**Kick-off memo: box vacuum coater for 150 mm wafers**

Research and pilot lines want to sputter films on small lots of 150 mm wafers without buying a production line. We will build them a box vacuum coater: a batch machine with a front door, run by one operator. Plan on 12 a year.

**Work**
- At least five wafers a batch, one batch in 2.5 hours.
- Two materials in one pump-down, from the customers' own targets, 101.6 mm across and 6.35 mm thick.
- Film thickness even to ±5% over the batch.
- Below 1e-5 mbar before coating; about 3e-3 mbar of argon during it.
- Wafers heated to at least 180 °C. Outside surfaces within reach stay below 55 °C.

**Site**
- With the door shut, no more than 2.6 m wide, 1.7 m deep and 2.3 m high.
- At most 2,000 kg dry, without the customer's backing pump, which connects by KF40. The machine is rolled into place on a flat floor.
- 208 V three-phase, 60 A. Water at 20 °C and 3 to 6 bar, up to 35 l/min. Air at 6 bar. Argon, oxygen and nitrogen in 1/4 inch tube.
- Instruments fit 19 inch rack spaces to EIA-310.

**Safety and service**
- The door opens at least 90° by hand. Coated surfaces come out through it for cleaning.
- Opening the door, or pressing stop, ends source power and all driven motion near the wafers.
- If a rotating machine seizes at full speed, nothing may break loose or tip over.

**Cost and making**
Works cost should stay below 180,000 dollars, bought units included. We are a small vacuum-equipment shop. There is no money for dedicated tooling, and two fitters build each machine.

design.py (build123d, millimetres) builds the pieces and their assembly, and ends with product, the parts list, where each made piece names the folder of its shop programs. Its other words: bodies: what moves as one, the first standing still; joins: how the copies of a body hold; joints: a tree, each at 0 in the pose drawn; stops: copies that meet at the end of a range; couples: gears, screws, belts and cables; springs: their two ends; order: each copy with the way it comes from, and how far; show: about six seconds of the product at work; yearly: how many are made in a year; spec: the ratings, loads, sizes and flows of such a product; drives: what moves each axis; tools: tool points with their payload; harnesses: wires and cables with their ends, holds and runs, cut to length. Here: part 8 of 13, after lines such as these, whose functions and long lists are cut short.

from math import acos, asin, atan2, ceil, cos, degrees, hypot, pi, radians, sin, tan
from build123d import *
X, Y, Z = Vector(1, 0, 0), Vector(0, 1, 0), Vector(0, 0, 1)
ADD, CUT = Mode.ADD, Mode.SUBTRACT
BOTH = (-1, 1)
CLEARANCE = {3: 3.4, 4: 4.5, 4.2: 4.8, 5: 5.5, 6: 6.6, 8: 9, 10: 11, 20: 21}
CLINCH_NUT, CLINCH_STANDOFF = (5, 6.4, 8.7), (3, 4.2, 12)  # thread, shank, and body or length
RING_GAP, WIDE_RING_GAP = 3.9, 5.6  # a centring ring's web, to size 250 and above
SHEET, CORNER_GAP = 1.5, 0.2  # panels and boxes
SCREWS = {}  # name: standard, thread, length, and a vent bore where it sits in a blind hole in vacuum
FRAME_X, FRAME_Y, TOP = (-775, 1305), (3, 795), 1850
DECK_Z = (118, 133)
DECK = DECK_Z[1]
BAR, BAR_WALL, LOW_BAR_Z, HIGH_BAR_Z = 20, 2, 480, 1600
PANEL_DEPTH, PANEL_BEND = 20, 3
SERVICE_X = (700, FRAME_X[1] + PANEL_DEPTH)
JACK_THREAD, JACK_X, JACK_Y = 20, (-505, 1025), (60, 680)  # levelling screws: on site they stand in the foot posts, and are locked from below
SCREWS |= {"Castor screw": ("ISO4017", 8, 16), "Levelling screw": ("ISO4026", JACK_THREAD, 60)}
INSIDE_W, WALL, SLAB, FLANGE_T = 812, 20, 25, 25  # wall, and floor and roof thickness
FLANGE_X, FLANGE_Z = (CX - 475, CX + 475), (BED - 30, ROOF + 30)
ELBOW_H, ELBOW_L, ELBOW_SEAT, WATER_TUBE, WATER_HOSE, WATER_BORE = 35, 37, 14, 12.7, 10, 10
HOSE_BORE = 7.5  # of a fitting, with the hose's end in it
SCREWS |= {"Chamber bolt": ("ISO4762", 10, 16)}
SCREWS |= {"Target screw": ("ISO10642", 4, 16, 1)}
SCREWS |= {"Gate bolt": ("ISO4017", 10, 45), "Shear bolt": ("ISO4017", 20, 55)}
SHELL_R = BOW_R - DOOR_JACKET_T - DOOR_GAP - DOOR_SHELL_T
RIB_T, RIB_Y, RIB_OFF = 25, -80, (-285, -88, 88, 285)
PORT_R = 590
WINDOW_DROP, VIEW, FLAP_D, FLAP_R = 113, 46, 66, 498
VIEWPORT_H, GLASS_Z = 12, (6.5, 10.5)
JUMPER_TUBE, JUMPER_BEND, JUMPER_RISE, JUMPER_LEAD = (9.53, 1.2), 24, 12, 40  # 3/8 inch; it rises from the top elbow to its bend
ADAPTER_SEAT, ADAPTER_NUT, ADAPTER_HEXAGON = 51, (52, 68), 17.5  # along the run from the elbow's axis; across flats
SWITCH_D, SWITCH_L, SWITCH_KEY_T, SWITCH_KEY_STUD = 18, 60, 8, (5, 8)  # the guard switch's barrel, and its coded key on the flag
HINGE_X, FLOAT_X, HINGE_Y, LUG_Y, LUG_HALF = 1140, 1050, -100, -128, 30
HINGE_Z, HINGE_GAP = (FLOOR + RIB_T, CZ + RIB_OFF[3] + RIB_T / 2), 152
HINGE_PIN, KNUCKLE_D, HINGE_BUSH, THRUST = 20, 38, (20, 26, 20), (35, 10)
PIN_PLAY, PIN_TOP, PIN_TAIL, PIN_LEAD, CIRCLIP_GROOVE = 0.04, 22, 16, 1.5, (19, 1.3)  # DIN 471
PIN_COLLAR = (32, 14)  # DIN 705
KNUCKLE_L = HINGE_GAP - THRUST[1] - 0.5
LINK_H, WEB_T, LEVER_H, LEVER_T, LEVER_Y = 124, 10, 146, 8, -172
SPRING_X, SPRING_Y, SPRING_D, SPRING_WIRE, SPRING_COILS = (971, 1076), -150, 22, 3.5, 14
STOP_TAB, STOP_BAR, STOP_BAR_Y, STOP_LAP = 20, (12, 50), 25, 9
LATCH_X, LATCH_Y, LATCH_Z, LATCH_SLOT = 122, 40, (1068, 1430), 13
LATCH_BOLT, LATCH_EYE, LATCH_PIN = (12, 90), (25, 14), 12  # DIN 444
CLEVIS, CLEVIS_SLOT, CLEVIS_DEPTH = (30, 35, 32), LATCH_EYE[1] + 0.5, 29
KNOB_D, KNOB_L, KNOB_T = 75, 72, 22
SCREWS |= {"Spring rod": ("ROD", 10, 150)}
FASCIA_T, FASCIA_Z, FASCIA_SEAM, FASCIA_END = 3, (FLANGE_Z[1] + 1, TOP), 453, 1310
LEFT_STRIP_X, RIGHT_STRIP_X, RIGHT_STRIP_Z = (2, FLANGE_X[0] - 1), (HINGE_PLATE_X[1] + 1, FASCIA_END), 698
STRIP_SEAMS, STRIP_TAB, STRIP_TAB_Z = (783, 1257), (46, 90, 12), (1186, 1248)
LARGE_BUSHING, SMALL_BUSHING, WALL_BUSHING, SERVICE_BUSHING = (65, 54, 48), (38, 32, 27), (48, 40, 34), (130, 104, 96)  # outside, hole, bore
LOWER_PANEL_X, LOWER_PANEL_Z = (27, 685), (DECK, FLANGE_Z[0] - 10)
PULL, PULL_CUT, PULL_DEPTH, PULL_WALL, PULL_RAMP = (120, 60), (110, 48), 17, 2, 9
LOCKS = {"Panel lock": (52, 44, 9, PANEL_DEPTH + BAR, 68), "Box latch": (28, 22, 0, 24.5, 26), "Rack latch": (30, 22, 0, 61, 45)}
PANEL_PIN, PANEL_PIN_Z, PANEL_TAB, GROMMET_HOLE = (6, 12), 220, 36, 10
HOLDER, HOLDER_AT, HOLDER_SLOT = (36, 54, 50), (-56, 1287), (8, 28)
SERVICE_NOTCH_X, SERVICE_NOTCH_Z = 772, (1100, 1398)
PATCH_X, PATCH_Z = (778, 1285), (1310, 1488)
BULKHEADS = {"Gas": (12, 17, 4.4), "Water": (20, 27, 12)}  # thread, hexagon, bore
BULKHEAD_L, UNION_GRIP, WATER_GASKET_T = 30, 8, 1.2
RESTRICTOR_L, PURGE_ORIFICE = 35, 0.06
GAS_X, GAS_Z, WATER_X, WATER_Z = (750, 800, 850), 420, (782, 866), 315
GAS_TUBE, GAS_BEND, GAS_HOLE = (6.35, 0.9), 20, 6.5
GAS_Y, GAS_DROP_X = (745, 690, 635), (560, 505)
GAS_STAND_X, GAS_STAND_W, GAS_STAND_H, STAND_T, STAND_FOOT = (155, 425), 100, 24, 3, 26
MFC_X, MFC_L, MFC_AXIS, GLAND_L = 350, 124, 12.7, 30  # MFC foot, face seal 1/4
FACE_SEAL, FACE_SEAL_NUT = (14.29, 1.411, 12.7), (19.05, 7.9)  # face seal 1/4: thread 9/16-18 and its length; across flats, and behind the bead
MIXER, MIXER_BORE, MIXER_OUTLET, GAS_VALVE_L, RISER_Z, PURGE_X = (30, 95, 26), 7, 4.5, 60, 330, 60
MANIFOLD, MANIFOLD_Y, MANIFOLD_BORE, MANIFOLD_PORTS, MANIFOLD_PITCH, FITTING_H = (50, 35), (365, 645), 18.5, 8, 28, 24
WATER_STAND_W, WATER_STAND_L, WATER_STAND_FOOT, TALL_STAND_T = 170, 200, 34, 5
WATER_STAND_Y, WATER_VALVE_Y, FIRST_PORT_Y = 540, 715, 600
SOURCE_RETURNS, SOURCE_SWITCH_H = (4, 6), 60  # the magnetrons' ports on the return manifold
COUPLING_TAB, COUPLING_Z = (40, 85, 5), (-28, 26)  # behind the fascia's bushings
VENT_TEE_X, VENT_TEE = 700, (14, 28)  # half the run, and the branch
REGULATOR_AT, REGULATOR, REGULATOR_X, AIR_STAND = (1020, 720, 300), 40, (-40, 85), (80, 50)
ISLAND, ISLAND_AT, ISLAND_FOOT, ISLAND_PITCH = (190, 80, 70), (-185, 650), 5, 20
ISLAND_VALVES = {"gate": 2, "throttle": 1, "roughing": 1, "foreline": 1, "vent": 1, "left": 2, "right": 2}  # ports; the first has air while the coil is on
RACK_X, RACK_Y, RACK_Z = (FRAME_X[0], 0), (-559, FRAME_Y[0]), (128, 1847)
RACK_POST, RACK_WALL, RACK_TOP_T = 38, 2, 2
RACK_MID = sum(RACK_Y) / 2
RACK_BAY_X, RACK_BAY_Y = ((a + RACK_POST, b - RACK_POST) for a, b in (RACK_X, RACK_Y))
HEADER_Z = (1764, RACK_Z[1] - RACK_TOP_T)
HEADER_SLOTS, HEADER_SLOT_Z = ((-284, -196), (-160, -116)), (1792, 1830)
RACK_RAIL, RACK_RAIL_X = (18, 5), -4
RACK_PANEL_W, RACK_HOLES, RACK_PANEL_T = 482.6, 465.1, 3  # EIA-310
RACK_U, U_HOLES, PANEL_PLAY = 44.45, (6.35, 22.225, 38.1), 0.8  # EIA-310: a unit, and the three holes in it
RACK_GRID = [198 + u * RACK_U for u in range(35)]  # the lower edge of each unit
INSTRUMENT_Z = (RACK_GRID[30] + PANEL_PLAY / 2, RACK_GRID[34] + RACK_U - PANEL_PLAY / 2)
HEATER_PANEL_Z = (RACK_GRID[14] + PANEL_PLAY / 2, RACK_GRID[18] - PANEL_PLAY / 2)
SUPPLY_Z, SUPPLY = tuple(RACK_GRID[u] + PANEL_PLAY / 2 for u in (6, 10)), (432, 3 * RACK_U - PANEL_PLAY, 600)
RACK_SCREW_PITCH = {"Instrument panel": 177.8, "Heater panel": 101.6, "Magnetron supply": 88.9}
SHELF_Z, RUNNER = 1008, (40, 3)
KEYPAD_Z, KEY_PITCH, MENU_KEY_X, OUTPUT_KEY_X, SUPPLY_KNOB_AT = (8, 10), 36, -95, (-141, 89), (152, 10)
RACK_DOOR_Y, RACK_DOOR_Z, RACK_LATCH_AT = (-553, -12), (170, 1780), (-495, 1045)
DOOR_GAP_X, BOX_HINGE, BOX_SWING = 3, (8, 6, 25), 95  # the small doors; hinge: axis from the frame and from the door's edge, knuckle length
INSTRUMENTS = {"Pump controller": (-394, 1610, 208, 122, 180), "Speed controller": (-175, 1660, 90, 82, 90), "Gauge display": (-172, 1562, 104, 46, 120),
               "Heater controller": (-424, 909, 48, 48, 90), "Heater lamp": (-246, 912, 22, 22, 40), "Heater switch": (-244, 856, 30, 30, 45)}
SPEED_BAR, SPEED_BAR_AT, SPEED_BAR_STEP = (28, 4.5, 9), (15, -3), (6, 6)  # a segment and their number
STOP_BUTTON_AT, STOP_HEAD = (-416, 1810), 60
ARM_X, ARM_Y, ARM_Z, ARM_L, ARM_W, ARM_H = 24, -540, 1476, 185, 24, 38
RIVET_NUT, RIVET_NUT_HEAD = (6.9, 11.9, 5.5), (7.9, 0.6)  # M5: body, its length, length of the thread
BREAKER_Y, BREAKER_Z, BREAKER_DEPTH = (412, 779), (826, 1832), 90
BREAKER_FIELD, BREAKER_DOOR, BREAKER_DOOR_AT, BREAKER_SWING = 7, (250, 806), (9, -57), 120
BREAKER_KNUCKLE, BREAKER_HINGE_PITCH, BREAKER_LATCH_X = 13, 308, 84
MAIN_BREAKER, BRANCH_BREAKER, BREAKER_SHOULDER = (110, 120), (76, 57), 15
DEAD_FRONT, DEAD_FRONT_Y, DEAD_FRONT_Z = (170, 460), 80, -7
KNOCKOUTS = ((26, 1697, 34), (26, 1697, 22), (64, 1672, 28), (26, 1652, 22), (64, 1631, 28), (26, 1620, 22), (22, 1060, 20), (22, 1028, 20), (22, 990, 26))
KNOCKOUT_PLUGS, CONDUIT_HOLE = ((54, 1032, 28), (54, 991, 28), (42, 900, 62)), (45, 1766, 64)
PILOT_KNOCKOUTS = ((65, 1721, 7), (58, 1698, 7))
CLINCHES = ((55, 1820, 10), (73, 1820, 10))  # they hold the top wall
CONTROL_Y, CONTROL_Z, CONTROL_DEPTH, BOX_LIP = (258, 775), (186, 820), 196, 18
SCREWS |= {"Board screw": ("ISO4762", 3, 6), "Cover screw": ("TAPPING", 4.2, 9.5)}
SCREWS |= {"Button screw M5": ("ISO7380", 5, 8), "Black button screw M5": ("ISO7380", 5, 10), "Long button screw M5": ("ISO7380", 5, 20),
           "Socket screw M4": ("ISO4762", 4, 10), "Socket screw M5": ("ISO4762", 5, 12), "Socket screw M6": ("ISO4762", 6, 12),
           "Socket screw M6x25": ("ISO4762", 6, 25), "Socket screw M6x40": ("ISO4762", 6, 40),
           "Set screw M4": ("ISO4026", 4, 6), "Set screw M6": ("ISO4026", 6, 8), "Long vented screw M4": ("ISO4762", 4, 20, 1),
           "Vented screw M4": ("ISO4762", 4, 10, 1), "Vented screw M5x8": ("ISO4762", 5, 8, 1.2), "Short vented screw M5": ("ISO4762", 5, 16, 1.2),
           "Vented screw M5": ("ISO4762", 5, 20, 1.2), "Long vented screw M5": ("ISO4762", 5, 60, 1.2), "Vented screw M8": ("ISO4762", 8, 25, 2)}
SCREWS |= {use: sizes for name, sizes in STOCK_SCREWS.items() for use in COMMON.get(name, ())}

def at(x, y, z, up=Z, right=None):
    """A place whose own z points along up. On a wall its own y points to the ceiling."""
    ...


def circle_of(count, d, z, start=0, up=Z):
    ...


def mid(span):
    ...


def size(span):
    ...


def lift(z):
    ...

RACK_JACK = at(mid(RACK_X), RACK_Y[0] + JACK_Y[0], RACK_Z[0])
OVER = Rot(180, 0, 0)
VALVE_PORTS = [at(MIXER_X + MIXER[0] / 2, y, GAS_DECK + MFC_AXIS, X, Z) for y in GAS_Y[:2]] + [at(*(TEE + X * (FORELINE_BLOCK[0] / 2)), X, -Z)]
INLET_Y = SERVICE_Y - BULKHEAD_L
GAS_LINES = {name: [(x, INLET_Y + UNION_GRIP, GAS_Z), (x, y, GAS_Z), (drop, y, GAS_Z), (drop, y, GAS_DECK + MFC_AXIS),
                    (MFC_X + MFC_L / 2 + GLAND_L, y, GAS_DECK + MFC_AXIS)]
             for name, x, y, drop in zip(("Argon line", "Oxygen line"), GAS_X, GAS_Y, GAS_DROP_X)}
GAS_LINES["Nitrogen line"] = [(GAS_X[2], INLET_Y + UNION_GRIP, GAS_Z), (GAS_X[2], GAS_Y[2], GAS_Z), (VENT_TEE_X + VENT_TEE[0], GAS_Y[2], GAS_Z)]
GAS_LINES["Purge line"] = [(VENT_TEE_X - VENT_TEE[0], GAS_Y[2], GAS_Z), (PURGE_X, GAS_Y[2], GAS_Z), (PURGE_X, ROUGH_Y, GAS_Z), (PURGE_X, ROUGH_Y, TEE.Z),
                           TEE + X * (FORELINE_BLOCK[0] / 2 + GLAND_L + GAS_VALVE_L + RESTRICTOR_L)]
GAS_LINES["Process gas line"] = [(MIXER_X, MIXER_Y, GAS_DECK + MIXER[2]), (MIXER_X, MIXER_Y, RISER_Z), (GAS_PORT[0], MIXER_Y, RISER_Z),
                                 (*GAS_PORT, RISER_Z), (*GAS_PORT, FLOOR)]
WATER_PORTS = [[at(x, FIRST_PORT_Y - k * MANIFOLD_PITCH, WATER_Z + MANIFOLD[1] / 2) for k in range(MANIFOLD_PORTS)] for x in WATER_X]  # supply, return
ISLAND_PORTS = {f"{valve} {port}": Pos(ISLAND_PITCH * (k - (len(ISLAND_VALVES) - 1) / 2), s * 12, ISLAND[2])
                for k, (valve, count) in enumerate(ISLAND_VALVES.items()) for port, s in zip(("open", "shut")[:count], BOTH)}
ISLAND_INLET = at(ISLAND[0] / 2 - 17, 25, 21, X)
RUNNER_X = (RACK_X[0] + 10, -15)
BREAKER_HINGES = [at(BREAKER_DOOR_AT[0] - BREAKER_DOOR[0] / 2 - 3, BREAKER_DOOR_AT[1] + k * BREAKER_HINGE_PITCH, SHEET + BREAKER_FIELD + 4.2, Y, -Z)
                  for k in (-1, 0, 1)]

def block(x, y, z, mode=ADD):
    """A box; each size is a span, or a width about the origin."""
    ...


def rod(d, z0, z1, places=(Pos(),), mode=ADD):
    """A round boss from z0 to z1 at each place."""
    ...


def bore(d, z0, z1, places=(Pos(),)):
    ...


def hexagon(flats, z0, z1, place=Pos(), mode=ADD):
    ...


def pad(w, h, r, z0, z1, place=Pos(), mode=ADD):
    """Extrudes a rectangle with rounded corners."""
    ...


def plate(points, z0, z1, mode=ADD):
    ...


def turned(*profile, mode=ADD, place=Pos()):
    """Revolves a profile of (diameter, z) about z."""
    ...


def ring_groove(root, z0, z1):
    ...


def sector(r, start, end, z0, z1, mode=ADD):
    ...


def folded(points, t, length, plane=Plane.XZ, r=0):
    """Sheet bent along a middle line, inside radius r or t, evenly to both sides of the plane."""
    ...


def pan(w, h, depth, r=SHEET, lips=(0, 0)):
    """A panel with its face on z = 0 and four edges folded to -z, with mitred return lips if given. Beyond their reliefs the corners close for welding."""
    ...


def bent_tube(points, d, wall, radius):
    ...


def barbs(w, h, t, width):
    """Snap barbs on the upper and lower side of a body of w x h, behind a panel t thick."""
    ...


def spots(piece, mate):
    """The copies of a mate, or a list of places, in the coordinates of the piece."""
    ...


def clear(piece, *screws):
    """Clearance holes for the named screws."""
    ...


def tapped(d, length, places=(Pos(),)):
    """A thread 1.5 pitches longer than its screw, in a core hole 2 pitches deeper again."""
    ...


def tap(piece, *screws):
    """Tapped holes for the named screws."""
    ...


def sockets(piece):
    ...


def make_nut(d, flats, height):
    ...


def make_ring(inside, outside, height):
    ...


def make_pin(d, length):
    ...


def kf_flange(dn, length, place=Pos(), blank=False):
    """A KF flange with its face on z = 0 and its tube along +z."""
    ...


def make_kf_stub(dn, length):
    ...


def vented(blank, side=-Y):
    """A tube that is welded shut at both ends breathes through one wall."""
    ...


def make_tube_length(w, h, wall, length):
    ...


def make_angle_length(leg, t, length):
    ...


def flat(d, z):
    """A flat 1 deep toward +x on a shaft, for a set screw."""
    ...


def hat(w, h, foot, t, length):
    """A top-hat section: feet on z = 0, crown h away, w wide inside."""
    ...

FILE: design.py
def make_tube_adapter():
    """Its 1/2 inch stub sits in the elbow; its own nut grips the 3/8 inch tube."""
    shoulder = ELBOW_L + 3
    with BuildPart() as adapter:
        rod(WATER_TUBE, ELBOW_SEAT, ADAPTER_NUT[0])
        hexagon(ADAPTER_HEXAGON - 1.5, shoulder, shoulder + 7)
        hexagon(ADAPTER_HEXAGON, *ADAPTER_NUT)
        bore(JUMPER_TUBE[0] - 2 * JUMPER_TUBE[1], ELBOW_SEAT, ADAPTER_SEAT)
        bore(JUMPER_TUBE[0], ADAPTER_SEAT, ADAPTER_NUT[1])
    return adapter.part


def make_door_inlet():
    with BuildPart() as inlet:
        rod(18, 0, 22)
        hexagon(24, 20, 52)
        bore(WATER_BORE, 0, 52)
        bore(16, 38, 52)
    return inlet.part


def make_door_stub():
    return make_kf_stub(50, PORT_R - SHELL_R + 2)


def make_viewport_flange():
    with BuildPart() as flange:
        kf_flange(50, VIEWPORT_H, blank=True)
        bore(VIEW, 0, VIEWPORT_H)
        bore(VIEW + 3, *GLASS_Z)
    return flange.part


def make_viewport_glass():
    with BuildPart() as glass:
        rod(VIEW + 3, *GLASS_Z)
    return glass.part


def make_flap_feedthrough(d, height):
    with BuildPart() as body:
        kf_flange(50, 8, blank=True)
        rod(d, 8, height)
        chamfer(body.edges().sort_by(Axis.Z)[-1], 2)
        bore(6.1, 0, height)
    return body.part


def flap_shaft(top):
    end = FLAP_R - PORT_R - RING_GAP
    rod(6, end, top)
    flat(6, (end, end + 13))


def make_star_knob():
    with BuildPart() as knob:
        turned((0, 20), (24, 20), (28, 28), (56, 31), (56, 40), (44, 45), (20, 48), (0, 48))
        bore(14, 20, 48, circle_of(10, 65, 0))
        flap_shaft(21)
    return knob.part


def make_barrel_knob():
    with BuildPart() as knob:
        turned((0, 14), (46, 14), (46, 24), (40, 27), (40, 44), (36, 47), (0, 47))
        rod(6, 47, 49, [Pos(), *circle_of(2, 22, 0, -20)])  # shaft end and brake screws
        flap_shaft(15)
    return knob.part


def make_window_flap():
    """It keeps the coating off the glass until its knob swings it aside."""
    with BuildPart() as flap:
        with BuildSketch():
            with Locations((0, -WINDOW_DROP)):
                Circle(FLAP_D / 2)
            with Locations((0, -WINDOW_DROP / 2)):
                SlotCenterToCenter(WINDOW_DROP, 24, rotation=90)
        extrude(amount=SHEET)
        Hole(1.5)  # vents the hub
    return flap.part


def make_flap_hub():
    with BuildPart() as hub:
        add(make_ring(6, 16, 14))
        bore(4, -8, 0, spots("Flap hub", "Flap set screw"))
    return hub.part


def make_hinge_lug():
    """The four are reamed in line once they are welded on, and so are the door's."""
    with BuildPart() as lug:
        block(2 * LUG_HALF, (LUG_Y - HINGE_Y, -HINGE_Y), (0, RIB_T))
        bore(HINGE_PIN, 0, RIB_T)
    return lug.part


def make_knuckle():
    """Two of them and a web make a hinge link; each takes two bronze bushes."""
    with BuildPart() as knuckle:
        add(make_ring(HINGE_BUSH[1], KNUCKLE_D, KNUCKLE_L))
        chamfer(knuckle.edges().filter_by(GeomType.CIRCLE), 0.5)
    return knuckle.part


def make_link_web():
    with BuildPart() as web:
        Box(HINGE_X - FLOAT_X - KNUCKLE_D, LINK_H, WEB_T)
    return web.part


def make_link_lever():
    """The link's seat for the float spring."""
    with BuildPart() as lever:
        block((LEVER_Y - SPRING_Y, HINGE_Y - WEB_T / 2 - SPRING_Y), LEVER_H, (0, LEVER_T))
        bore(10, 0, LEVER_T)  # M10
    return lever.part


def make_stop_tab():
    """It carries the web on past a knuckle, to meet a stop bar."""
    with BuildPart() as tab:
        block((0, STOP_TAB), WEB_T, LINK_H)
    return tab.part


def make_stop_bar():
    """It stands between two lugs; on the chamber it ends the door's swing, on the door its float."""
    w, depth = STOP_BAR
    with BuildPart() as bar:
        block((-w, 0), (0, depth), (0, HINGE_GAP))
    return bar.part


def make_hinge_pin():
    """It hangs by its collar; a circlip under the lower lug keeps it from rising."""
    (groove, wide), grip = CIRCLIP_GROOVE, HINGE_GAP + 2 * RIB_T
    with BuildPart() as pin:
        rod(HINGE_PIN - PIN_PLAY, -grip - PIN_TAIL, PIN_TOP)
        chamfer(pin.edges().filter_by(GeomType.CIRCLE), PIN_LEAD)
        ring_groove(groove, -grip - 0.15 - wide, -grip - 0.15)
    return pin.part


def make_pin_collar():
    outside, high = PIN_COLLAR
    with BuildPart() as collar:
        rod(outside, 0, high)
        chamfer(collar.edges().filter_by(GeomType.CIRCLE), 1)
        bore(HINGE_PIN, 0, high)
        bore(SCREWS["Collar set screw"][1], 0, outside / 2, [at(0, 0, high / 2, Y)])
    return collar.part


def make_hinge_circlip():
    with BuildPart() as clip:
        rod(23.2, 0, 1.2, [Pos(0, 0.5)])
        pad(11.6, 7.6, 1.5, 0, 1.2, Pos(0, -9.5))  # lugs
        bore(19, 0, 1.2)
        block(3.6, (-15, 0), (0, 1.2), CUT)
        bore(2, 0, 1.2, [Pos(s * 3.8, -10.9) for s in BOTH])
    return clip.part


def make_thrust_bearing_seat():
    return make_ring(HINGE_PIN, THRUST[0], 3.5)


def make_thrust_bearing_race():
    """The cage with its balls, and the washer that turns with the link."""
    d, h = THRUST
    with BuildPart() as race:
        turned((21, 3.5), (d - 2, 3.5), (d - 2, h - 3.5), (d, h - 3.5), (d, h), (20.2, h), (20.2, h - 3.5), (21, h - 3.5))
    return race.part


def make_latch_clevis():
    w, length, h = CLEVIS
    front = FLANGE_T - LATCH_Y
    with BuildPart() as clevis:
        block(w, (front, front + length), h)
        block(w, (front, front + CLEVIS_DEPTH), CLEVIS_SLOT, CUT)
        Hole(LATCH_PIN / 2)
    return clevis.part


def make_latch_bolt():
    d, length = LATCH_BOLT
    with BuildPart() as bolt:
        Cylinder(LATCH_EYE[0] / 2, LATCH_EYE[1])
        rod(d, 0, length, [at(0, 0, 0, -Y)])
        Hole(LATCH_PIN / 2 + 0.05)
    return bolt.part


def make_latch_knob():
    """It screws onto the swing bolt and draws the door onto its seal."""
    neck = KNOB_L - KNOB_T
    with BuildPart() as knob:
        turned((0, 0), (26, 0), (26, neck), (KNOB_D - 3, neck), (KNOB_D, neck + 1.5), (KNOB_D, KNOB_L - 1.5), (KNOB_D - 3, KNOB_L), (0, KNOB_L))
        tapped(LATCH_BOLT[0], 27, [OVER])
    return knob.part


# ======== Fascias and panels ========


def fascia(piece, w, h):
    block((0, w), (0, h), (-FASCIA_T, 0))
    clear(piece, "Fascia screw", "Strip screw")


def make_left_fascia():
    with BuildPart() as sheet:
        fascia("Left fascia", FASCIA_SEAM - 3, size(FASCIA_Z))
    return sheet.part

def make_right_fascia():
    with BuildPart() as sheet:
        fascia("Right fascia", FASCIA_END - FASCIA_SEAM - 1, size(FASCIA_Z))
        bore(LARGE_BUSHING[1], -FASCIA_T, 0, spots("Right fascia", "Large bushing"))
        bore(SWITCH_D + 0.5, -SWITCH_L, 0, spots("Right fascia", "Door switch"))
    return sheet.part


def make_left_strip():
    with BuildPart() as sheet:
        fascia("Left strip", size(LEFT_STRIP_X), size(FLANGE_Z))
    return sheet.part


def make_right_strip():
    with BuildPart() as sheet:
        fascia("Right strip", size(RIGHT_STRIP_X), size(STRIP_SEAMS) - 1)
        bore(SMALL_BUSHING[1], -FASCIA_T, 0, spots("Right strip", "Small bushing"))
    return sheet.part


def make_lower_right_strip():
    with BuildPart() as sheet:
        fascia("Lower right strip", size(RIGHT_STRIP_X), STRIP_SEAMS[0] - RIGHT_STRIP_Z - 1)
    return sheet.part


def make_upper_right_strip():
    with BuildPart() as sheet:
        fascia("Upper right strip", size(RIGHT_STRIP_X), FLANGE_Z[1] - STRIP_SEAMS[1])
    return sheet.part


def make_strip_tab():
    w, h, t = STRIP_TAB
    with BuildPart() as tab:
        block((-w, 0), h, (-t, 0))
        bore(SCREWS["Fascia screw"][1], -20, 0, spots("Strip tab", "Fascia screw"))
    return tab.part


def make_fascia_tab():
    with BuildPart() as tab:
        block(50, (-65, 0), (-STRIP_TAB[2], 0))
        bore(SCREWS["Fascia screw"][1], -20, 0, spots("Fascia tab", "Fascia screw"))
    return tab.part


def make_door_switch():
    d, plain = SWITCH_D, SWITCH_D - 1.5
    with BuildPart() as switch:
        turned((0, 0), (plain, 0), (plain, -5), (d, -5), (d, -48), (10.5, -48), (10.5, -SWITCH_L), (0, -SWITCH_L))
    return switch.part


def make_switch_key():
    with BuildPart() as key:
        rod(SWITCH_D, 0, SWITCH_KEY_T)
        chamfer(key.edges().sort_by(Axis.Z)[-1], 1)
        rod(SWITCH_KEY_STUD[0], -SWITCH_KEY_STUD[1], 0)
    return key.part


def make_end_plate():
    with BuildPart() as sheet:
        block(size(FRAME_Y), TOP - DECK, (-FASCIA_T, 0))
        clear("End plate", "End plate screw", "Post screw")
        bore(CLINCH_NUT[1], -FASCIA_T, 0, spots("End plate", "End plate nut"))
        bore(WALL_BUSHING[1], -10, 0, spots("End plate", "Wall bushing"))
    return sheet.part


def lift_off_panel(piece, w, h):
    pan(w, h, PANEL_DEPTH, PANEL_BEND)
    bore(LOCKS["Panel lock"][1] + 0.4, -SHEET, 0, spots(piece, "Panel lock barrel"))
    for place in spots(piece, "Pull"):
        pad(PULL_CUT[0] + 0.4, PULL_CUT[1] + 0.4, 0.5, -SHEET, 0, place, CUT)


def make_panel_pin():
    with BuildPart() as pin:
        add(make_pin(*PANEL_PIN))
        rod(16, 0, 1)
    return pin.part


def make_panel_tab():
    with BuildPart() as tab:
        folded([(-PANEL_TAB / 2, SHEET / 2), ((PANEL_TAB - SHEET) / 2, SHEET / 2), ((PANEL_TAB - SHEET) / 2, 12)], SHEET, PANEL_TAB)
        Hole(GROMMET_HOLE / 2)
    return tab.part


def make_panel_grommet():
    """It grips the frame's pin."""
    inside, outside = PANEL_PIN[0] - 0.4, GROMMET_HOLE + 3
    with BuildPart() as grommet:
        turned((inside + 1.5, -2), (outside, -2), (outside, 0), (GROMMET_HOLE, 0), (GROMMET_HOLE, SHEET), (outside, SHEET), (outside, SHEET + 2),
               (inside, SHEET + 2), (inside, -1))
    return grommet.part


def make_lower_panel():
    with BuildPart() as panel:
        lift_off_panel("Lower panel", size(LOWER_PANEL_X), size(LOWER_PANEL_Z))
    return panel.part


def make_end_panel():
    with BuildPart() as panel:
        lift_off_panel("End panel", size(FRAME_Y) - 2, TOP - DECK)
    return panel.part


def make_rack_side_panel():
    with BuildPart() as panel:
        lift_off_panel("Rack side panel", size(RACK_X), size(RACK_Z))
        clear("Rack side panel", "Holder screw")
    return panel.part


def make_slotted_holder():
    w, h, depth = HOLDER
    with BuildPart() as holder:
        block(w, h, (0, depth))
        block(HOLDER_SLOT[0], h, (depth - HOLDER_SLOT[1], depth), CUT)
        tap("Slotted holder", "Holder screw")
    return holder.part


def make_service_panel():
    middle = (DECK + TOP) / 2
    with BuildPart() as panel:
        lift_off_panel("Service panel", size(SERVICE_X), TOP - DECK)
        block((mid(SERVICE_X) - SERVICE_NOTCH_X, size(SERVICE_X)), tuple(z - middle for z in SERVICE_NOTCH_Z), 3 * PANEL_DEPTH, CUT)
        for line, (d, *_) in BULKHEADS.items():
            bore(d + 0.5, -SHEET, 0, spots("Service panel", f"{line} bulkhead"))
        bore(SERVICE_BUSHING[1], -SHEET, 0, spots("Service panel", "Service bushing"))
        clear("Service panel", "Service panel screw")
    return panel.part


def make_patch_plate():
    with BuildPart() as patch:
        pad(size(PATCH_X), size(PATCH_Z), 3, 0, SHEET)
    return patch.part


def make_pull():
    """A snap-in pocket with a sloping floor; the fingers go behind its upper lip."""
    (w, h), (cut_w, cut_h) = PULL, PULL_CUT
    edge, back = cut_h / 2 - PULL_WALL, PULL_WALL - PULL_DEPTH
    with BuildPart() as pull:
        pad(w, h, 3, 0, 2.5)
        block(w - 2, (h / 2 - 6, h / 2 - 1), (0, 6))
        block(cut_w, cut_h, (-PULL_DEPTH, 0))
        with BuildSketch(Plane.YZ) as pocket:
            Polygon((-edge, 2.5), (PULL_RAMP - edge, back), (edge, back), (edge, -1), (edge - 8, -1), (edge - 8, 2.5), align=None)
        extrude(pocket.sketch, cut_w / 2 - 3, both=True, mode=CUT)
        barbs(cut_w, cut_h, SHEET, 40)
    return pull.part


def make_lock_barrel(flange, hole, recess, grip, cam):
    with BuildPart() as barrel:
        turned((0, 3), (flange - 4, 3), (flange, 1), (flange, 0), (hole, 0), (hole, -12), (19, -12), (19, -grip), (0, -grip))
        if recess:
            turned((22, 3), (hole - 2, 3), (hole - 10, -recess), (22, -recess), mode=CUT)
        bore(14.1, -grip, 3)
    return barrel.part


def make_lock_plug(flange, hole, recess, grip, cam):
    with BuildPart() as plug:
        rod(14, -grip, 3)
        rod(20, 3, 5)
        if recess:
            turned((20, 3), (27, 3), (25, 4.5), (20, 4.5))  # bezel
        block(2, 11, (2, 5), CUT)
    return plug.part


def make_lock_cam(flange, hole, recess, grip, cam):
    with BuildPart() as tongue:
        pad(18, cam + 9, 5, -grip - 3, -grip, Pos(0, (cam - 9) / 2))
    return tongue.part


def make_lock_nut(flange, hole, *_):
    return make_nut(hole, hole + 5, 5)


# ======== Gas, water and air ========


def make_bulkhead(d, flats, inside):
    with BuildPart() as union:
        rod(d, -BULKHEAD_L, 30)
        hexagon(flats, 0, 7)
        hexagon(flats - 2, 15, 28)
        bore(inside, -BULKHEAD_L, 30)
    return union.part


def make_gas_bulkhead():
    with BuildPart() as union:
        add(make_bulkhead(*BULKHEADS["Gas"]))
        bore(GAS_TUBE[0], -BULKHEAD_L, UNION_GRIP - BULKHEAD_L)
    return union.part


def make_gas_union_nut():
    """With these and the two water unions undone, the service panel comes off."""
    d, flats, _ = BULKHEADS["Gas"]
    with BuildPart() as nut:
        hexagon(flats - 2, -5, UNION_GRIP)
        bore(d, 0, UNION_GRIP)
        bore(GAS_HOLE, -5, 0)
    return nut.part


def make_gas_stand():
    with BuildPart() as stand:
        hat(GAS_STAND_W, GAS_STAND_H, STAND_FOOT, STAND_T, size(GAS_STAND_X))
        clear("Gas stand", "Stand screw", "Gas part screw")
    return stand.part


def make_flow_controller():
    axis = [at(0, 0, MFC_AXIS, X)]
    with BuildPart() as body:
        block(80, 28.5, (0, 29.4))
        pad(78, 27.5, 2, 29.4, 122)  # the can over its sensor and valve
        block(31, 12.5, (122, 128))
        rod(14.29, -MFC_L / 2, MFC_L / 2, axis)
        bore(4.6, -MFC_L / 2, MFC_L / 2, axis)
        bore(4, -11, 0, spots("Flow controller", "Gas part screw"))
    return body.part


def make_face_seal_gland():
    """A gland with its female nut; the bead is on z = 0."""
    (d, _, length), (flats, behind_bead) = FACE_SEAL, FACE_SEAL_NUT
    with BuildPart() as gland:
        hexagon(flats, -length, behind_bead)
        rod(GAS_TUBE[0], 0, GLAND_L)
        bore(d, -length, 0)
        bore(4.6, 0, GLAND_L)
    return gland.part


def make_gas_mixer():
    """Argon and oxygen enter through a stop valve each and meet in its cross bore, which is always open to the chamber."""
    w, length, h = MIXER
    with BuildPart() as mixer:
        block(w, length, (0, h))
        bore(MIXER_BORE, -size(GAS_Y[1::-1]) / 2 - 7, length, [at(0, 0, MFC_AXIS, Y)])
        bore(MIXER_OUTLET, MFC_AXIS, h)
        bore(MIXER_OUTLET, -w / 2, 0, spots("Gas mixer", VALVE_PORTS[:2]))
        tap("Gas mixer", "Gas part screw")
    return mixer.part


def make_purge_restrictor():
    """It bleeds just enough nitrogen into the foreline to keep the backing pump's oil vapour out."""
    with BuildPart() as restrictor:
        rod(FACE_SEAL[0], 0, 14)
        hexagon(16, 14, 20)
        rod(GAS_TUBE[0], 20, RESTRICTOR_L)
        turned((0, 0), (4, 0), (4, 4), (PURGE_ORIFICE, 4), (PURGE_ORIFICE, 4.5), (4, 4.5), (4, RESTRICTOR_L), (0, RESTRICTOR_L), mode=CUT)
    return restrictor.part


def make_mixer_plug():
    with BuildPart() as plug:
        turned((0, -4), (MIXER_BORE - 0.1, -4), (MIXER_BORE - 0.1, 0), (2 * MIXER_BORE, 0), (2 * MIXER_BORE, 2), (0, 2))
    return plug.part


def make_gas_valve():
    """A male face seal at its outlet and a swivel nut at its inlet: only nuts turn, and it lifts out between them."""
    (d, _, length), (flats, behind_bead) = FACE_SEAL, FACE_SEAL_NUT
    with BuildPart() as body:
        rod(d, 0, 14)
        block(24, 24, (14, 38))
        rod(GAS_TUBE[0], 38, GAS_VALVE_L)
        hexagon(flats, GAS_VALVE_L - behind_bead, GAS_VALVE_L + length)
        bore(d, GAS_VALVE_L, GAS_VALVE_L + length)
        bore(4, 0, GAS_VALVE_L)
        pad(22, 28, 4, 12, 46, at(0, 0, 26, X))  # coil
        sockets("Gas valve")
    return body.part


def make_gas_line(name):
    with BuildPart() as line:
        bent_tube(GAS_LINES[name], *GAS_TUBE, GAS_BEND)
    return line.part


def make_argon_line():
    return make_gas_line("Argon line")


def make_oxygen_line():
    return make_gas_line("Oxygen line")


def make_nitrogen_line():
    return make_gas_line("Nitrogen line")


def make_purge_line():
    return make_gas_line("Purge line")


def make_process_gas_line():
    return make_gas_line("Process gas line")


def make_vent_tee():
    (half, branch), run = VENT_TEE, [at(0, 0, 0, X)]
    with BuildPart() as tee:
        Box(12, 12, 12)
        rod(GAS_TUBE[0], -half, half, run)
        hexagon(12, 6, 12)
        rod(11, 12, branch)
        bore(4.6, -half, half, run)
        bore(4, 0, branch)
    return tee.part


def make_water_stand():
    t = TALL_STAND_T
    web, top = (WATER_STAND_W + t) / 2, WATER_Z - (MANIFOLD[1] + t) / 2 - DECK
    with BuildPart() as stand:
        folded([(WATER_STAND_W / 2 + WATER_STAND_FOOT, t / 2), (web, t / 2), (web, top), ((size(WATER_X) - MANIFOLD[0]) / 2, top)], t, WATER_STAND_L)
        clear("Water stand", "Stand screw")
        tap("Water stand", "Manifold screw")
    return stand.part


def make_water_manifold():
    """One for the supply and one for the return, with eight ports each."""
    (w, h), length = MANIFOLD, size(MANIFOLD_Y)
    mouths = [at(0, s * length / 2, 0, Y * s) for s in BOTH]
    with BuildPart() as manifold:
        Box(w, length, h)
        bore(MANIFOLD_BORE, -length, 0, mouths[:1])
        bore(20, -16, 0, mouths)  # M20 x 1.5
        bore(12, -h / 2, 0, spots("Water manifold", WATER_PORTS[0]))  # M12 x 1.5
        clear("Water manifold", "Manifold screw")
    return manifold.part


def make_drain_screw():
    with BuildPart() as screw:
        turned((0, -12), (18, -12), (20, -11), (20, 0), (25, 0), (25, 4), (0, 4))
        hexagon(10, -3, 4, mode=CUT)
    return screw.part


def dial(place):
    """The case of a 40 mm pressure gauge, facing along z."""
    turned((0, -10), (36, -10), (40, -8), (40, 10), (36, 10), (36, 8), (0, 8), place=place)
    pad(1.5, 20, 0.5, 8, 9, place * Rot(0, 0, 30) * Pos(0, 5))


def make_water_gauge():
    with BuildPart() as gauge:
        rod(12, -8, 26)
        hexagon(14, 0, 12)
        dial(at(0, 0, 40, -Y))
    return gauge.part


def make_coupling_tab():
    w, length, t = COUPLING_TAB
    with BuildPart() as tab:
        pad(length, w, 4, 0, t, Pos((length - w) / 2, 0))
        bore(BULKHEADS["Water"][0] + 0.5, 0, t)
    return tab.part


def make_door_coupling():
    """Its socket, toward -z, is shut until the door's hose is plugged in."""
    (d, flats, _), (nose, tail) = BULKHEADS["Water"], COUPLING_Z
    with BuildPart() as coupling:
        turned((12, nose), (d - 3, nose), (d - 3, -14), (d, -14), (d, 0), (16.5, 0), (16.5, tail), (HOSE_BORE, tail), (HOSE_BORE, -8), (0, -8), (0, -12),
               (12, -12))
        hexagon(flats, 0, 7)
        bore(HOSE_BORE, 0, tail)
    return coupling.part


def make_water_fitting(throat):
    with BuildPart() as fitting:
        rod(12, -8, 0)
        hexagon(17, 0, 8)
        rod(16.5, 8, FITTING_H)
        bore(throat, -8, 0)
        bore(HOSE_BORE, 0, FITTING_H)
    return fitting.part


def make_water_unit(name, head_d, head_l):
    """An in-line valve or switch. Its male end seals on an O-ring; its swivel nut draws the bulkhead's flat face onto a gasket."""
    d, flats, inside = BULKHEADS["Water"]
    length = INLET_Y + 10 - WATER_VALVE_Y
    with BuildPart() as unit:
        rod(d, -12, 0)
        hexagon(flats, 0, length)
        block(36, 36, (18, length - 22))
        rod(head_d, 0, head_l, [at(0, 0, length / 2 - 2, X)])
        bore(inside, -12, length)
        bore(d, length - 11, length)
        ring_groove(d - 1, length - 18, length - 15)
        sockets(name)
    return unit.part


def make_check_valve():
    """It keeps the site's return pressure out of the jackets."""
    (d, flats, inside), length = BULKHEADS["Water"], WATER_VALVE_Y - MANIFOLD_Y[1]
    with BuildPart() as valve:
        rod(d, -12, 0)
        hexagon(flats, 0, length)
        bore(inside, -12, length)
        bore(d, length - 14, length)
    return valve.part


def make_water_regulator():
    (_, _, inside), length = BULKHEADS["Water"], WATER_VALVE_Y - MANIFOLD_Y[1]
    with BuildPart() as regulator:
        add(make_check_valve())
        turned((0, -24), (42, -24), (42, 24), (30, 34), (26, 70), (0, 70), place=at(0, 0, length / 2, X))  # spring bonnet
        bore(inside, 0, length)
    return regulator.part


def make_source_flow_switch():
    """It stands in one magnetron's own return."""
    with BuildPart() as switch:
        rod(12, -8, 0)
        hexagon(17, 0, 8)
        pad(22, 22, 3, 8, SOURCE_SWITCH_H)
        rod(14, 0, 20, [at(0, 0, 40, X)])
        bore(HOSE_BORE, -8, SOURCE_SWITCH_H)
        bore(12, SOURCE_SWITCH_H - 10, SOURCE_SWITCH_H)
        sockets("Source flow switch")
    return switch.part


def make_valve_island():
    w, d, h = ISLAND
    with BuildPart() as island:
        block(w, d, (0, ISLAND_FOOT))
        block(w - 34, d, (0, 30))
        block((1.5 * ISLAND_PITCH, 3.5 * ISLAND_PITCH), (d / 2, d / 2 + 20), (ISLAND_FOOT, 30))  # dump valve in the shutters' own feed
        with Locations((0, 0, (30 + h) / 2)):
            with GridLocations(ISLAND_PITCH, 1, len(ISLAND_VALVES), 1):
                Box(18, d - 6, h - 30)
        bore(6, -10, 0, ISLAND_PORTS.values())
        bore(8, -10, 0, [ISLAND_INLET])
        clear("Valve island", "Island screw")
        sockets("Valve island")
    return island.part


def make_air_stand():
    (w, foot), t = AIR_STAND, TALL_STAND_T
    with BuildPart() as stand:
        folded([(-foot, t / 2), (t / 2, t / 2), (t / 2, REGULATOR_AT[2] + REGULATOR / 2 - DECK)], t, w, Plane.YZ)
        clear("Air stand", "Stand screw", "Regulator screw")
    return stand.part


def make_air_regulator():
    """The air comes in at +x, through the lock-out valve, the filter and the regulator."""
    half, axis = REGULATOR / 2, [at(0, 0, 0, X)]
    with BuildPart() as body:
        for x in (0, REGULATOR + 4):
            pad(REGULATOR, REGULATOR, 4, -half, half, Pos(x, 0))
        rod(16, *REGULATOR_X, axis)
        turned((0, half), (34, half), (28, half + 22), (30, half + 22), (29, half + 50), (0, half + 50))
        pad(34, 10, 4, half, half + 18, Pos(REGULATOR + 4, 0))
        turned((0, -half), (36, -half), (34, -half - 55), (22, -half - 66), (8, -half - 68), (8, -half - 80), (0, -half - 80))  # bowl and drain
        dial(at(0, -half - 10, 0, -Y))
        bore(6, *REGULATOR_X, axis)
        bore(4, -13, 0, spots("Air regulator", "Regulator screw"))
    return body.part


# ======== Rack ========


def make_rack_base():
    with BuildPart() as base:
        block(size(RACK_X), (-size(RACK_Y) / 2 - PANEL_DEPTH, size(RACK_Y) / 2), (0, RACK_Z[0] - DECK_Z[0]))
        tap("Rack base", "Castor screw")
        bore(JACK_THREAD, DECK_Z[0] - RACK_Z[0], 0, spots("Rack base", [RACK_JACK]))
    return base.part


def rack_post_tube():
    return make_tube_length(RACK_POST, RACK_POST, RACK_WALL, HEADER_Z[1] - RACK_Z[0])


def make_rack_rear_post():
    return vented(rack_post_tube(), X)


def make_rack_front_post():
    with BuildPart() as post:
        add(rack_post_tube())
        bore(RIVET_NUT[0] + 0.1, -RACK_WALL - 1, 0, spots("Rack front post", "Arm nut"))
    return post.part


def make_rack_inner_post():
    with BuildPart() as post:
        add(rack_post_tube())
        clear("Rack inner post", "Rack bolt")
        bore(12, 1, RACK_POST, spots("Rack inner post", "Rack bolt"))  # way in for the bolt and key
    return post.part


def make_rack_side_rail():
    return vented(make_tube_length(RACK_POST, RACK_POST, RACK_WALL, size(RACK_BAY_X)), X)


def make_rack_sill():
    return vented(make_tube_length(RACK_POST, RACK_POST, RACK_WALL, size(RACK_BAY_Y)), X)


def make_rack_lock_bar():
    return vented(make_tube_length(BAR, BAR, BAR_WALL, size(RACK_BAY_X)))


def make_rack_runner():
    return make_angle_length(*RUNNER, size(RUNNER_X))


def make_rack_top():
    with BuildPart() as top:
        pad(size(RACK_X), size(RACK_Y), 3, 0, RACK_TOP_T)
        with BuildSketch():
            with GridLocations(20, 130, 16, 3):  # vents
                SlotOverall(100, 6, rotation=90)
        extrude(amount=RACK_TOP_T, mode=CUT)
    return top.part


def make_rack_rear_header():
    with BuildPart() as header:
        pan(size(RACK_BAY_Y), size(HEADER_Z), PANEL_DEPTH)
    return header.part


def make_rack_header():
    with BuildPart() as header:
        add(make_rack_rear_header())
        for slot in HEADER_SLOTS:
            block(tuple(y - RACK_MID for y in slot), tuple(z - mid(HEADER_Z) for z in HEADER_SLOT_Z), (-SHEET, 0), CUT)
        bore(22.5, -SHEET, 0, spots("Rack header", "Stop button body"))
    return header.part


def make_rack_rail():
    """EIA-310, tapped M5 over its whole height."""
    (w, t), foot = RACK_RAIL, RACK_Z[0] + RACK_POST
    with BuildPart() as rail:
        block((0, w), (0, HEADER_Z[0] - foot), t)
        bore(5, -t, t, [Pos((size(RACK_BAY_Y) - RACK_HOLES) / 2, z + hole - foot) for z in RACK_GRID for hole in U_HOLES])
    return rail.part


def make_rack_shelf():
    with BuildPart() as shelf:
        pan(size(RACK_X) - 16, size(RACK_BAY_Y), PANEL_DEPTH)
    return shelf.part


def rack_panel(piece, h, instruments, rows=BOTH):
    """A 19 inch panel with screw slots open to its ends, and a cut-out for each instrument."""
    block(RACK_PANEL_W, h, (-RACK_PANEL_T, 0))
    with BuildSketch() as slots:
        with Locations(*[(side * RACK_PANEL_W / 2, row * RACK_SCREW_PITCH[piece] / 2) for side in BOTH for row in rows]):
            SlotCenterToCenter(RACK_PANEL_W - RACK_HOLES, CLEARANCE[5])
    extrude(slots.sketch, -RACK_PANEL_T, mode=CUT)
    for name in instruments:
        _, _, w, high, _ = INSTRUMENTS[name]
        with Locations(*spots(piece, name)):
            Box(w - 2.6, high - 2.6, 2 * RACK_PANEL_T, mode=CUT)


def make_instrument_panel():
    with BuildPart() as panel:
        rack_panel("Instrument panel", size(INSTRUMENT_Z), list(INSTRUMENTS)[:3], rows=(-1, 0, 1))
    return panel.part


def make_heater_panel():
    with BuildPart() as panel:
        rack_panel("Heater panel", size(HEATER_PANEL_Z), list(INSTRUMENTS)[3:])
    return panel.part


def instrument(name, bezel):
    _, _, w, h, depth = INSTRUMENTS[name]
    pad(w, h, 1.5, 0, bezel)
    block(w - 3, h - 3, (-depth, 0))
    barbs(w - 3, h - 3, RACK_PANEL_T, 16)


def make_pump_controller():
    face, top, (w, h, segments) = 4, 5.5, SPEED_BAR
    with BuildPart() as unit:
        instrument("Pump controller", face)
        for k in range(segments):  # the rotor's speed, as a slanting row of lights
            pad(w, h, 1, face, top, Pos(Vector(SPEED_BAR_AT) + Vector(SPEED_BAR_STEP) * k))
        plate([(-26, 19), (5, 19), (22, 24), (5, 32), (-26, 32)], face, top)  # switch point
        pad(30, 16, 2, face, top, Pos(-47, -26))  # stand-by
        pad(62, 24, 9, face, top, Pos(31, -31))  # start and stop
        block((30, 32), (-44, -18), (face, top), CUT)
        rod(5, face, top, [Pos(i * 98, j * 55) for i in BOTH for j in BOTH])
        sockets("Pump controller")
    return unit.part


def make_speed_controller():
    with BuildPart() as unit:
        instrument("Speed controller", 6)
        block(62, (6, 30), (5, 6), CUT)
        back = -INSTRUMENTS["Speed controller"][4]
        block(60, (-36, -22), (back - 12, back))  # braking resistor
        rod(18, 6, 22, [Pos(-20, -17)])
        rod(6, 6, 18, [Pos(18, -17)])
        sockets("Speed controller")
    return unit.part


def make_gauge_display():
    with BuildPart() as unit:
        instrument("Gauge display", 5)
        block((-44, 14), 26, (4, 5), CUT)
        rod(7, 5, 7, [Pos(x, y) for x in (26, 40) for y in (-8, 8)])
        sockets("Gauge display")
    return unit.part


def make_heater_controller():
    with BuildPart() as unit:
        instrument("Heater controller", 8)
        block(36, (-4, 18), (7, 8), CUT)
        rod(6, 8, 9, [Pos(x, -14) for x in (-13.5, -4.5, 4.5, 13.5)])
        sockets("Heater controller")
    return unit.part


def make_heater_lamp():
    with BuildPart() as unit:
        instrument("Heater lamp", 5)
    return unit.part


def make_heater_switch():
    with BuildPart() as unit:
        instrument("Heater switch", 2)
        rod(27, 2, 12)
        block(34, 7, (12, 24))
    return unit.part


def make_magnetron_supply():
    w, h, depth = SUPPLY
    with BuildPart() as supply:
        block(RACK_PANEL_W, h, (-RACK_PANEL_T, 0))
        block(w, h - 4, (-depth, -RACK_PANEL_T))
        pad(w + 8, h, 4, 0, 8)
        with Locations(*[(x, y, 8) for x in (-142, 0, 142) for y in (-56, -49, -42, -35, 51, 58)]):
            Box(130, 3.5, 6, mode=CUT)  # air inlets
        clear("Magnetron supply", "Rack screw")
        sockets("Magnetron supply")
    return supply.part


def make_supply_keypad():
    with BuildPart() as keypad:
        pad(SUPPLY[0] - 16, 66, 4, *KEYPAD_Z, Pos(0, 9))
        block((MENU_KEY_X - KEY_PITCH / 2, MENU_KEY_X + 4.5 * KEY_PITCH), (10, 36), (mid(KEYPAD_Z), KEYPAD_Z[1]), CUT)  # display
        for x, y in [(x, y) for x in OUTPUT_KEY_X for y in (-3, 24)] + [(MENU_KEY_X + k * KEY_PITCH, -2) for k in range(5)]:
            pad(19, 13, 2, KEYPAD_Z[1], KEYPAD_Z[1] + 3, Pos(x, y))
        knob = Pos(*SUPPLY_KNOB_AT, KEYPAD_Z[1])
        turned((0, 0), (44, 0), (42, 14), (38, 16), (32, 16), (30, 15), (0, 15), place=knob)
        bore(4, 2, 16, [knob * flute for flute in circle_of(16, 45, 0, 10)])
    return keypad.part


def make_stop_button_body():
    with BuildPart() as body:
        turned((0, -48), (20, -48), (20, -13), (22, -13), (22, 0), (30, 0), (30, 22), (16.2, 22), (16.2, 5), (0, 5))
    return body.part


def make_stop_button_head():
    with BuildPart() as head:
        turned((0, 10), (16, 10), (16, 27), (30, 27), (STOP_HEAD, 36), (STOP_HEAD, 42), (48, 48), (26, 52), (0, 53))
    return head.part


def make_thickness_monitor():
    with BuildPart() as monitor:
        pad(150, 160, 4, 5, 85, Pos(-75, 0))
        rod(16, 0, 5, [Pos(x, y) for x in (-130, -20) for y in (-60, 60)])
        block((-1, 0), (-65, 30), (45, 72), CUT)
        rod(10, 0, 3, [at(0, y, 24, X) for y in (-55, -30, -5, 20)])
        sockets("Thickness monitor")
    return monitor.part


def make_arm_nut():
    (d, length, threaded), (head, t) = RIVET_NUT, RIVET_NUT_HEAD
    with BuildPart() as nut:
        turned((5, -length), (d - 0.8, -length), (d, 0.4 - length), (d, 0), (head, 0), (head, t), (5, t))
        bore(5.6, threaded - length, t)  # the neck that folds
    return nut.part


def make_arm_base():
    with BuildPart() as base:
        pad(48, 134, 4, -ARM_X, 8 - ARM_X, at(0, 0, 0, X))
        for z in ((ARM_H / 2 + 0.1, ARM_H / 2 + 14), (-ARM_H / 2 - 14, -ARM_H / 2 - 0.1)):
            rod(ARM_W + 2, *z)
            block((8 - ARM_X, 0), ARM_W + 2, z)
        rod(10, -ARM_H / 2 - 1, ARM_H / 2 + 1)
        clear("Arm base", "Arm screw")
        bore(RIVET_NUT_HEAD[0] + 1, 0, RIVET_NUT_HEAD[1], spots("Arm base", "Arm nut"))
    return base.part


def make_upper_arm():
    with BuildPart() as arm:
        pad(ARM_W, ARM_L + ARM_W, ARM_W / 2 - 0.1, -ARM_H / 2, ARM_H / 2, Pos(0, ARM_L / 2))
        pad(ARM_L - 40, 22, 8, ARM_W / 2 - 2, ARM_W, at(0, ARM_L / 2, 0, X), CUT)
        bore(10.1, -ARM_H, ARM_H, [Pos(), Pos(0, ARM_L)])
    return arm.part


def make_forearm():
    head = at(0, -110, -2, X)
    with BuildPart() as arm:
        pad(ARM_W - 4, 90, 9, -ARM_H / 2, ARM_H / 2, Pos(0, -35))
        pad(56, 22, 8, ARM_W / 2 - 4, ARM_W, at(0, -35, 0, X), CUT)
        rod(10, 0, 1.5 * ARM_H)
        rod(ARM_W, -ARM_H / 2 - 3, ARM_H / 2 - 1, [Pos(0, -82)])
        turned((0, -12.5), (40, -12.5), (40, -4), (34, 4), (20, 10), (0, 12), place=head)  # ball joint
        with BuildSketch(Plane(head * lift(-15.5))):
            RectangleRounded(116, 116, 10)
            with PolarLocations(110, 4):
                Circle(66, mode=CUT)
        extrude(amount=3)
        with BuildSketch(Plane(head * lift(-12.5))):  # raised field
            RectangleRounded(90, 90, 8)
            with PolarLocations(100, 4):
                Circle(66, mode=CUT)
        extrude(amount=1.5)
        for pitch in (75, 100):  # VESA 75 and 100
            bore(5, -15.5, -11, [head * Pos(i * pitch / 2, j * pitch / 2) for i in BOTH for j in BOTH])
    return arm.part

def hinged_pan(piece, w, h):
    pan(w, h, PANEL_DEPTH)
    for place in spots(piece, "Box hinge pin"):  # the edge is notched round each hinge, with room to lift the door off
        pad(12, 16, 1, -2 * BOX_HINGE[2] - 2, -2, place * Pos(2, 0), CUT)


def make_rack_door():
    with BuildPart() as door:
        hinged_pan("Rack door", size(RACK_DOOR_Y), size(RACK_DOOR_Z))
        bore(LOCKS["Rack latch"][1] + 0.4, -SHEET, 0, spots("Rack door", "Rack latch barrel"))
    return door.part


def make_rack_latch_plug():
    with BuildPart() as handle:
        add(make_lock_plug(*LOCKS["Rack latch"]))
        rod(20, 3, 20)
        pad(160, 22, 8, 14, 26, Pos(68, 0))
    return handle.part


def stop_knuckle(place, swing, fixed, length=BOX_HINGE[2]):
    """Half of a small hinge about z. The dogs of the two halves meet when it has swung clockwise."""
    dog = (360 - swing) / 2
    with BuildPart() as knuckle:
        if fixed:
            rod(8, -length, -2)
            sector(4, 0, dog, -2, 1.9)
            rod(4, -2, length - 2)
        else:
            rod(8, 2, length)
            sector(4, -dog, 0, -2, 2)
            bore(4.1, -2, length)
    return place * knuckle.part


def make_box_hinge_pin():
    with BuildPart() as half:
        add(stop_knuckle(Pos(), BOX_SWING, True))
        block((0, BOX_HINGE[0]), 4, (-BOX_HINGE[2], -3))
    return half.part


def make_box_hinge_leaf():
    door = BOX_HINGE[0] + SHEET - DOOR_GAP_X - PANEL_DEPTH
    with BuildPart() as half:
        add(stop_knuckle(Pos(), BOX_SWING, False))
        block((door, -3), 4, (3, BOX_HINGE[2]))
        block((door, door + 2), (-24, 2), (-20, 48))
    return half.part


# ======== Electrical boxes ========


def box_holes(piece):
    clear(piece, "Box screw", "Post screw", "Mounting plate screw", "Junction rail screw")
    bore(WALL_BUSHING[1] + 2, -SHEET, 0, spots(piece, "Wall bushing"))
    bore(3.3, -6, 0, spots(piece, "Cover screw"))


def wall_box(piece, w, h, depth, lips=(BOX_LIP, BOX_LIP)):
    """Open toward +z, its back on z = 0."""
    with BuildPart() as box:
        pan(w, h, depth, lips=lips)
        mirror(about=Plane.XY, mode=Mode.REPLACE)
        box_holes(piece)
    return box.part


def make_breaker_box():
    def on_side(depth, z):
        return at(-size(BREAKER_Y) / 2, z - mid(BREAKER_Z), depth, -X)

    with BuildPart() as box:
        add(wall_box("Breaker box", size(BREAKER_Y), size(BREAKER_Z), BREAKER_DEPTH))
        bore(CONDUIT_HOLE[2], -SHEET, 0, [on_side(*CONDUIT_HOLE[:2])])
        bore(12, 10, BREAKER_DEPTH, spots("Breaker box", "Post screw"))  # way for the key through the lip
        for depth, z, d in KNOCKOUTS + PILOT_KNOCKOUTS:
            turned((d - 2, 0), (d, 0), (d, -0.7), (d - 2, -0.7), mode=CUT, place=on_side(depth, z))
        for depth, z, d in KNOCKOUT_PLUGS:
            bore(d, -SHEET, 0, [on_side(depth, z)])
        for depth, z, d in CLINCHES:
            turned((0, 0), (d, 0), (d - 2, -0.7), (0, -0.7), mode=CUT, place=on_side(depth, z))
    return box.part


def make_hole_seal(hole):
    """It snaps into an unused knockout."""
    with BuildPart() as seal:
        turned((0, 1), (hole - 8, 1), (hole - 6, 2), (hole + 2, 2), (hole + 4, 0), (hole - 0.2, 0), (hole - 0.2, -SHEET), (hole + 1, -SHEET), (hole - 1, -6),
               (hole - 2, -6), (hole - 2, 0), (0, 0))
    return seal.part


def make_breaker_bus():
    with BuildPart() as bus:
        pad(180, 640, 6, SHEET, 30, Pos(BREAKER_DOOR_AT[0], 0))
    return bus.part


def make_breaker(w, h):
    with BuildPart() as breaker:
        block(w, h, (0, 48))
        block(w - 2 * BREAKER_SHOULDER, h, (48, 56))
        block(12, h - 12, (56, 64))
    return breaker.part


def make_breaker_cover():
    """Behind the door it sinks to a closed dead front, through which only the breakers' faces stand."""
    w, h = size(BREAKER_Y), size(BREAKER_Z)
    with BuildPart() as cover:
        block(w, h, (0, SHEET))
        for low, mode in ((SHEET, ADD), (0, CUT)):  # the raised field
            for z, inset in ((low, 40), (low + BREAKER_FIELD, 76)):
                with BuildSketch(Plane.XY.offset(z)):
                    Rectangle(w - inset, h - inset + 20)
            loft(ruled=True, mode=mode)
        well = Pos(BREAKER_DOOR_AT[0], DEAD_FRONT_Y)
        pad(*[side + 2 * SHEET for side in DEAD_FRONT], 4 + SHEET, DEAD_FRONT_Z - SHEET, SHEET + BREAKER_FIELD, well)
        pad(*DEAD_FRONT, 4, DEAD_FRONT_Z, 20, well, CUT)
        for name, (wide, high) in (("Main breaker", MAIN_BREAKER), ("Branch breaker", BRANCH_BREAKER)):
            with Locations(*spots("Breaker cover", name)):
                block(wide - 2 * BREAKER_SHOULDER + 1.5, high + 1.5, (0, BREAKER_DEPTH), CUT)
        for place in BREAKER_HINGES:
            add(stop_knuckle(place, BREAKER_SWING, True, BREAKER_KNUCKLE))
            pad(4, 4, 0.5, -BREAKER_KNUCKLE, -3, place * Pos(3, 0))
        clear("Breaker cover", "Cover screw")
    return cover.part
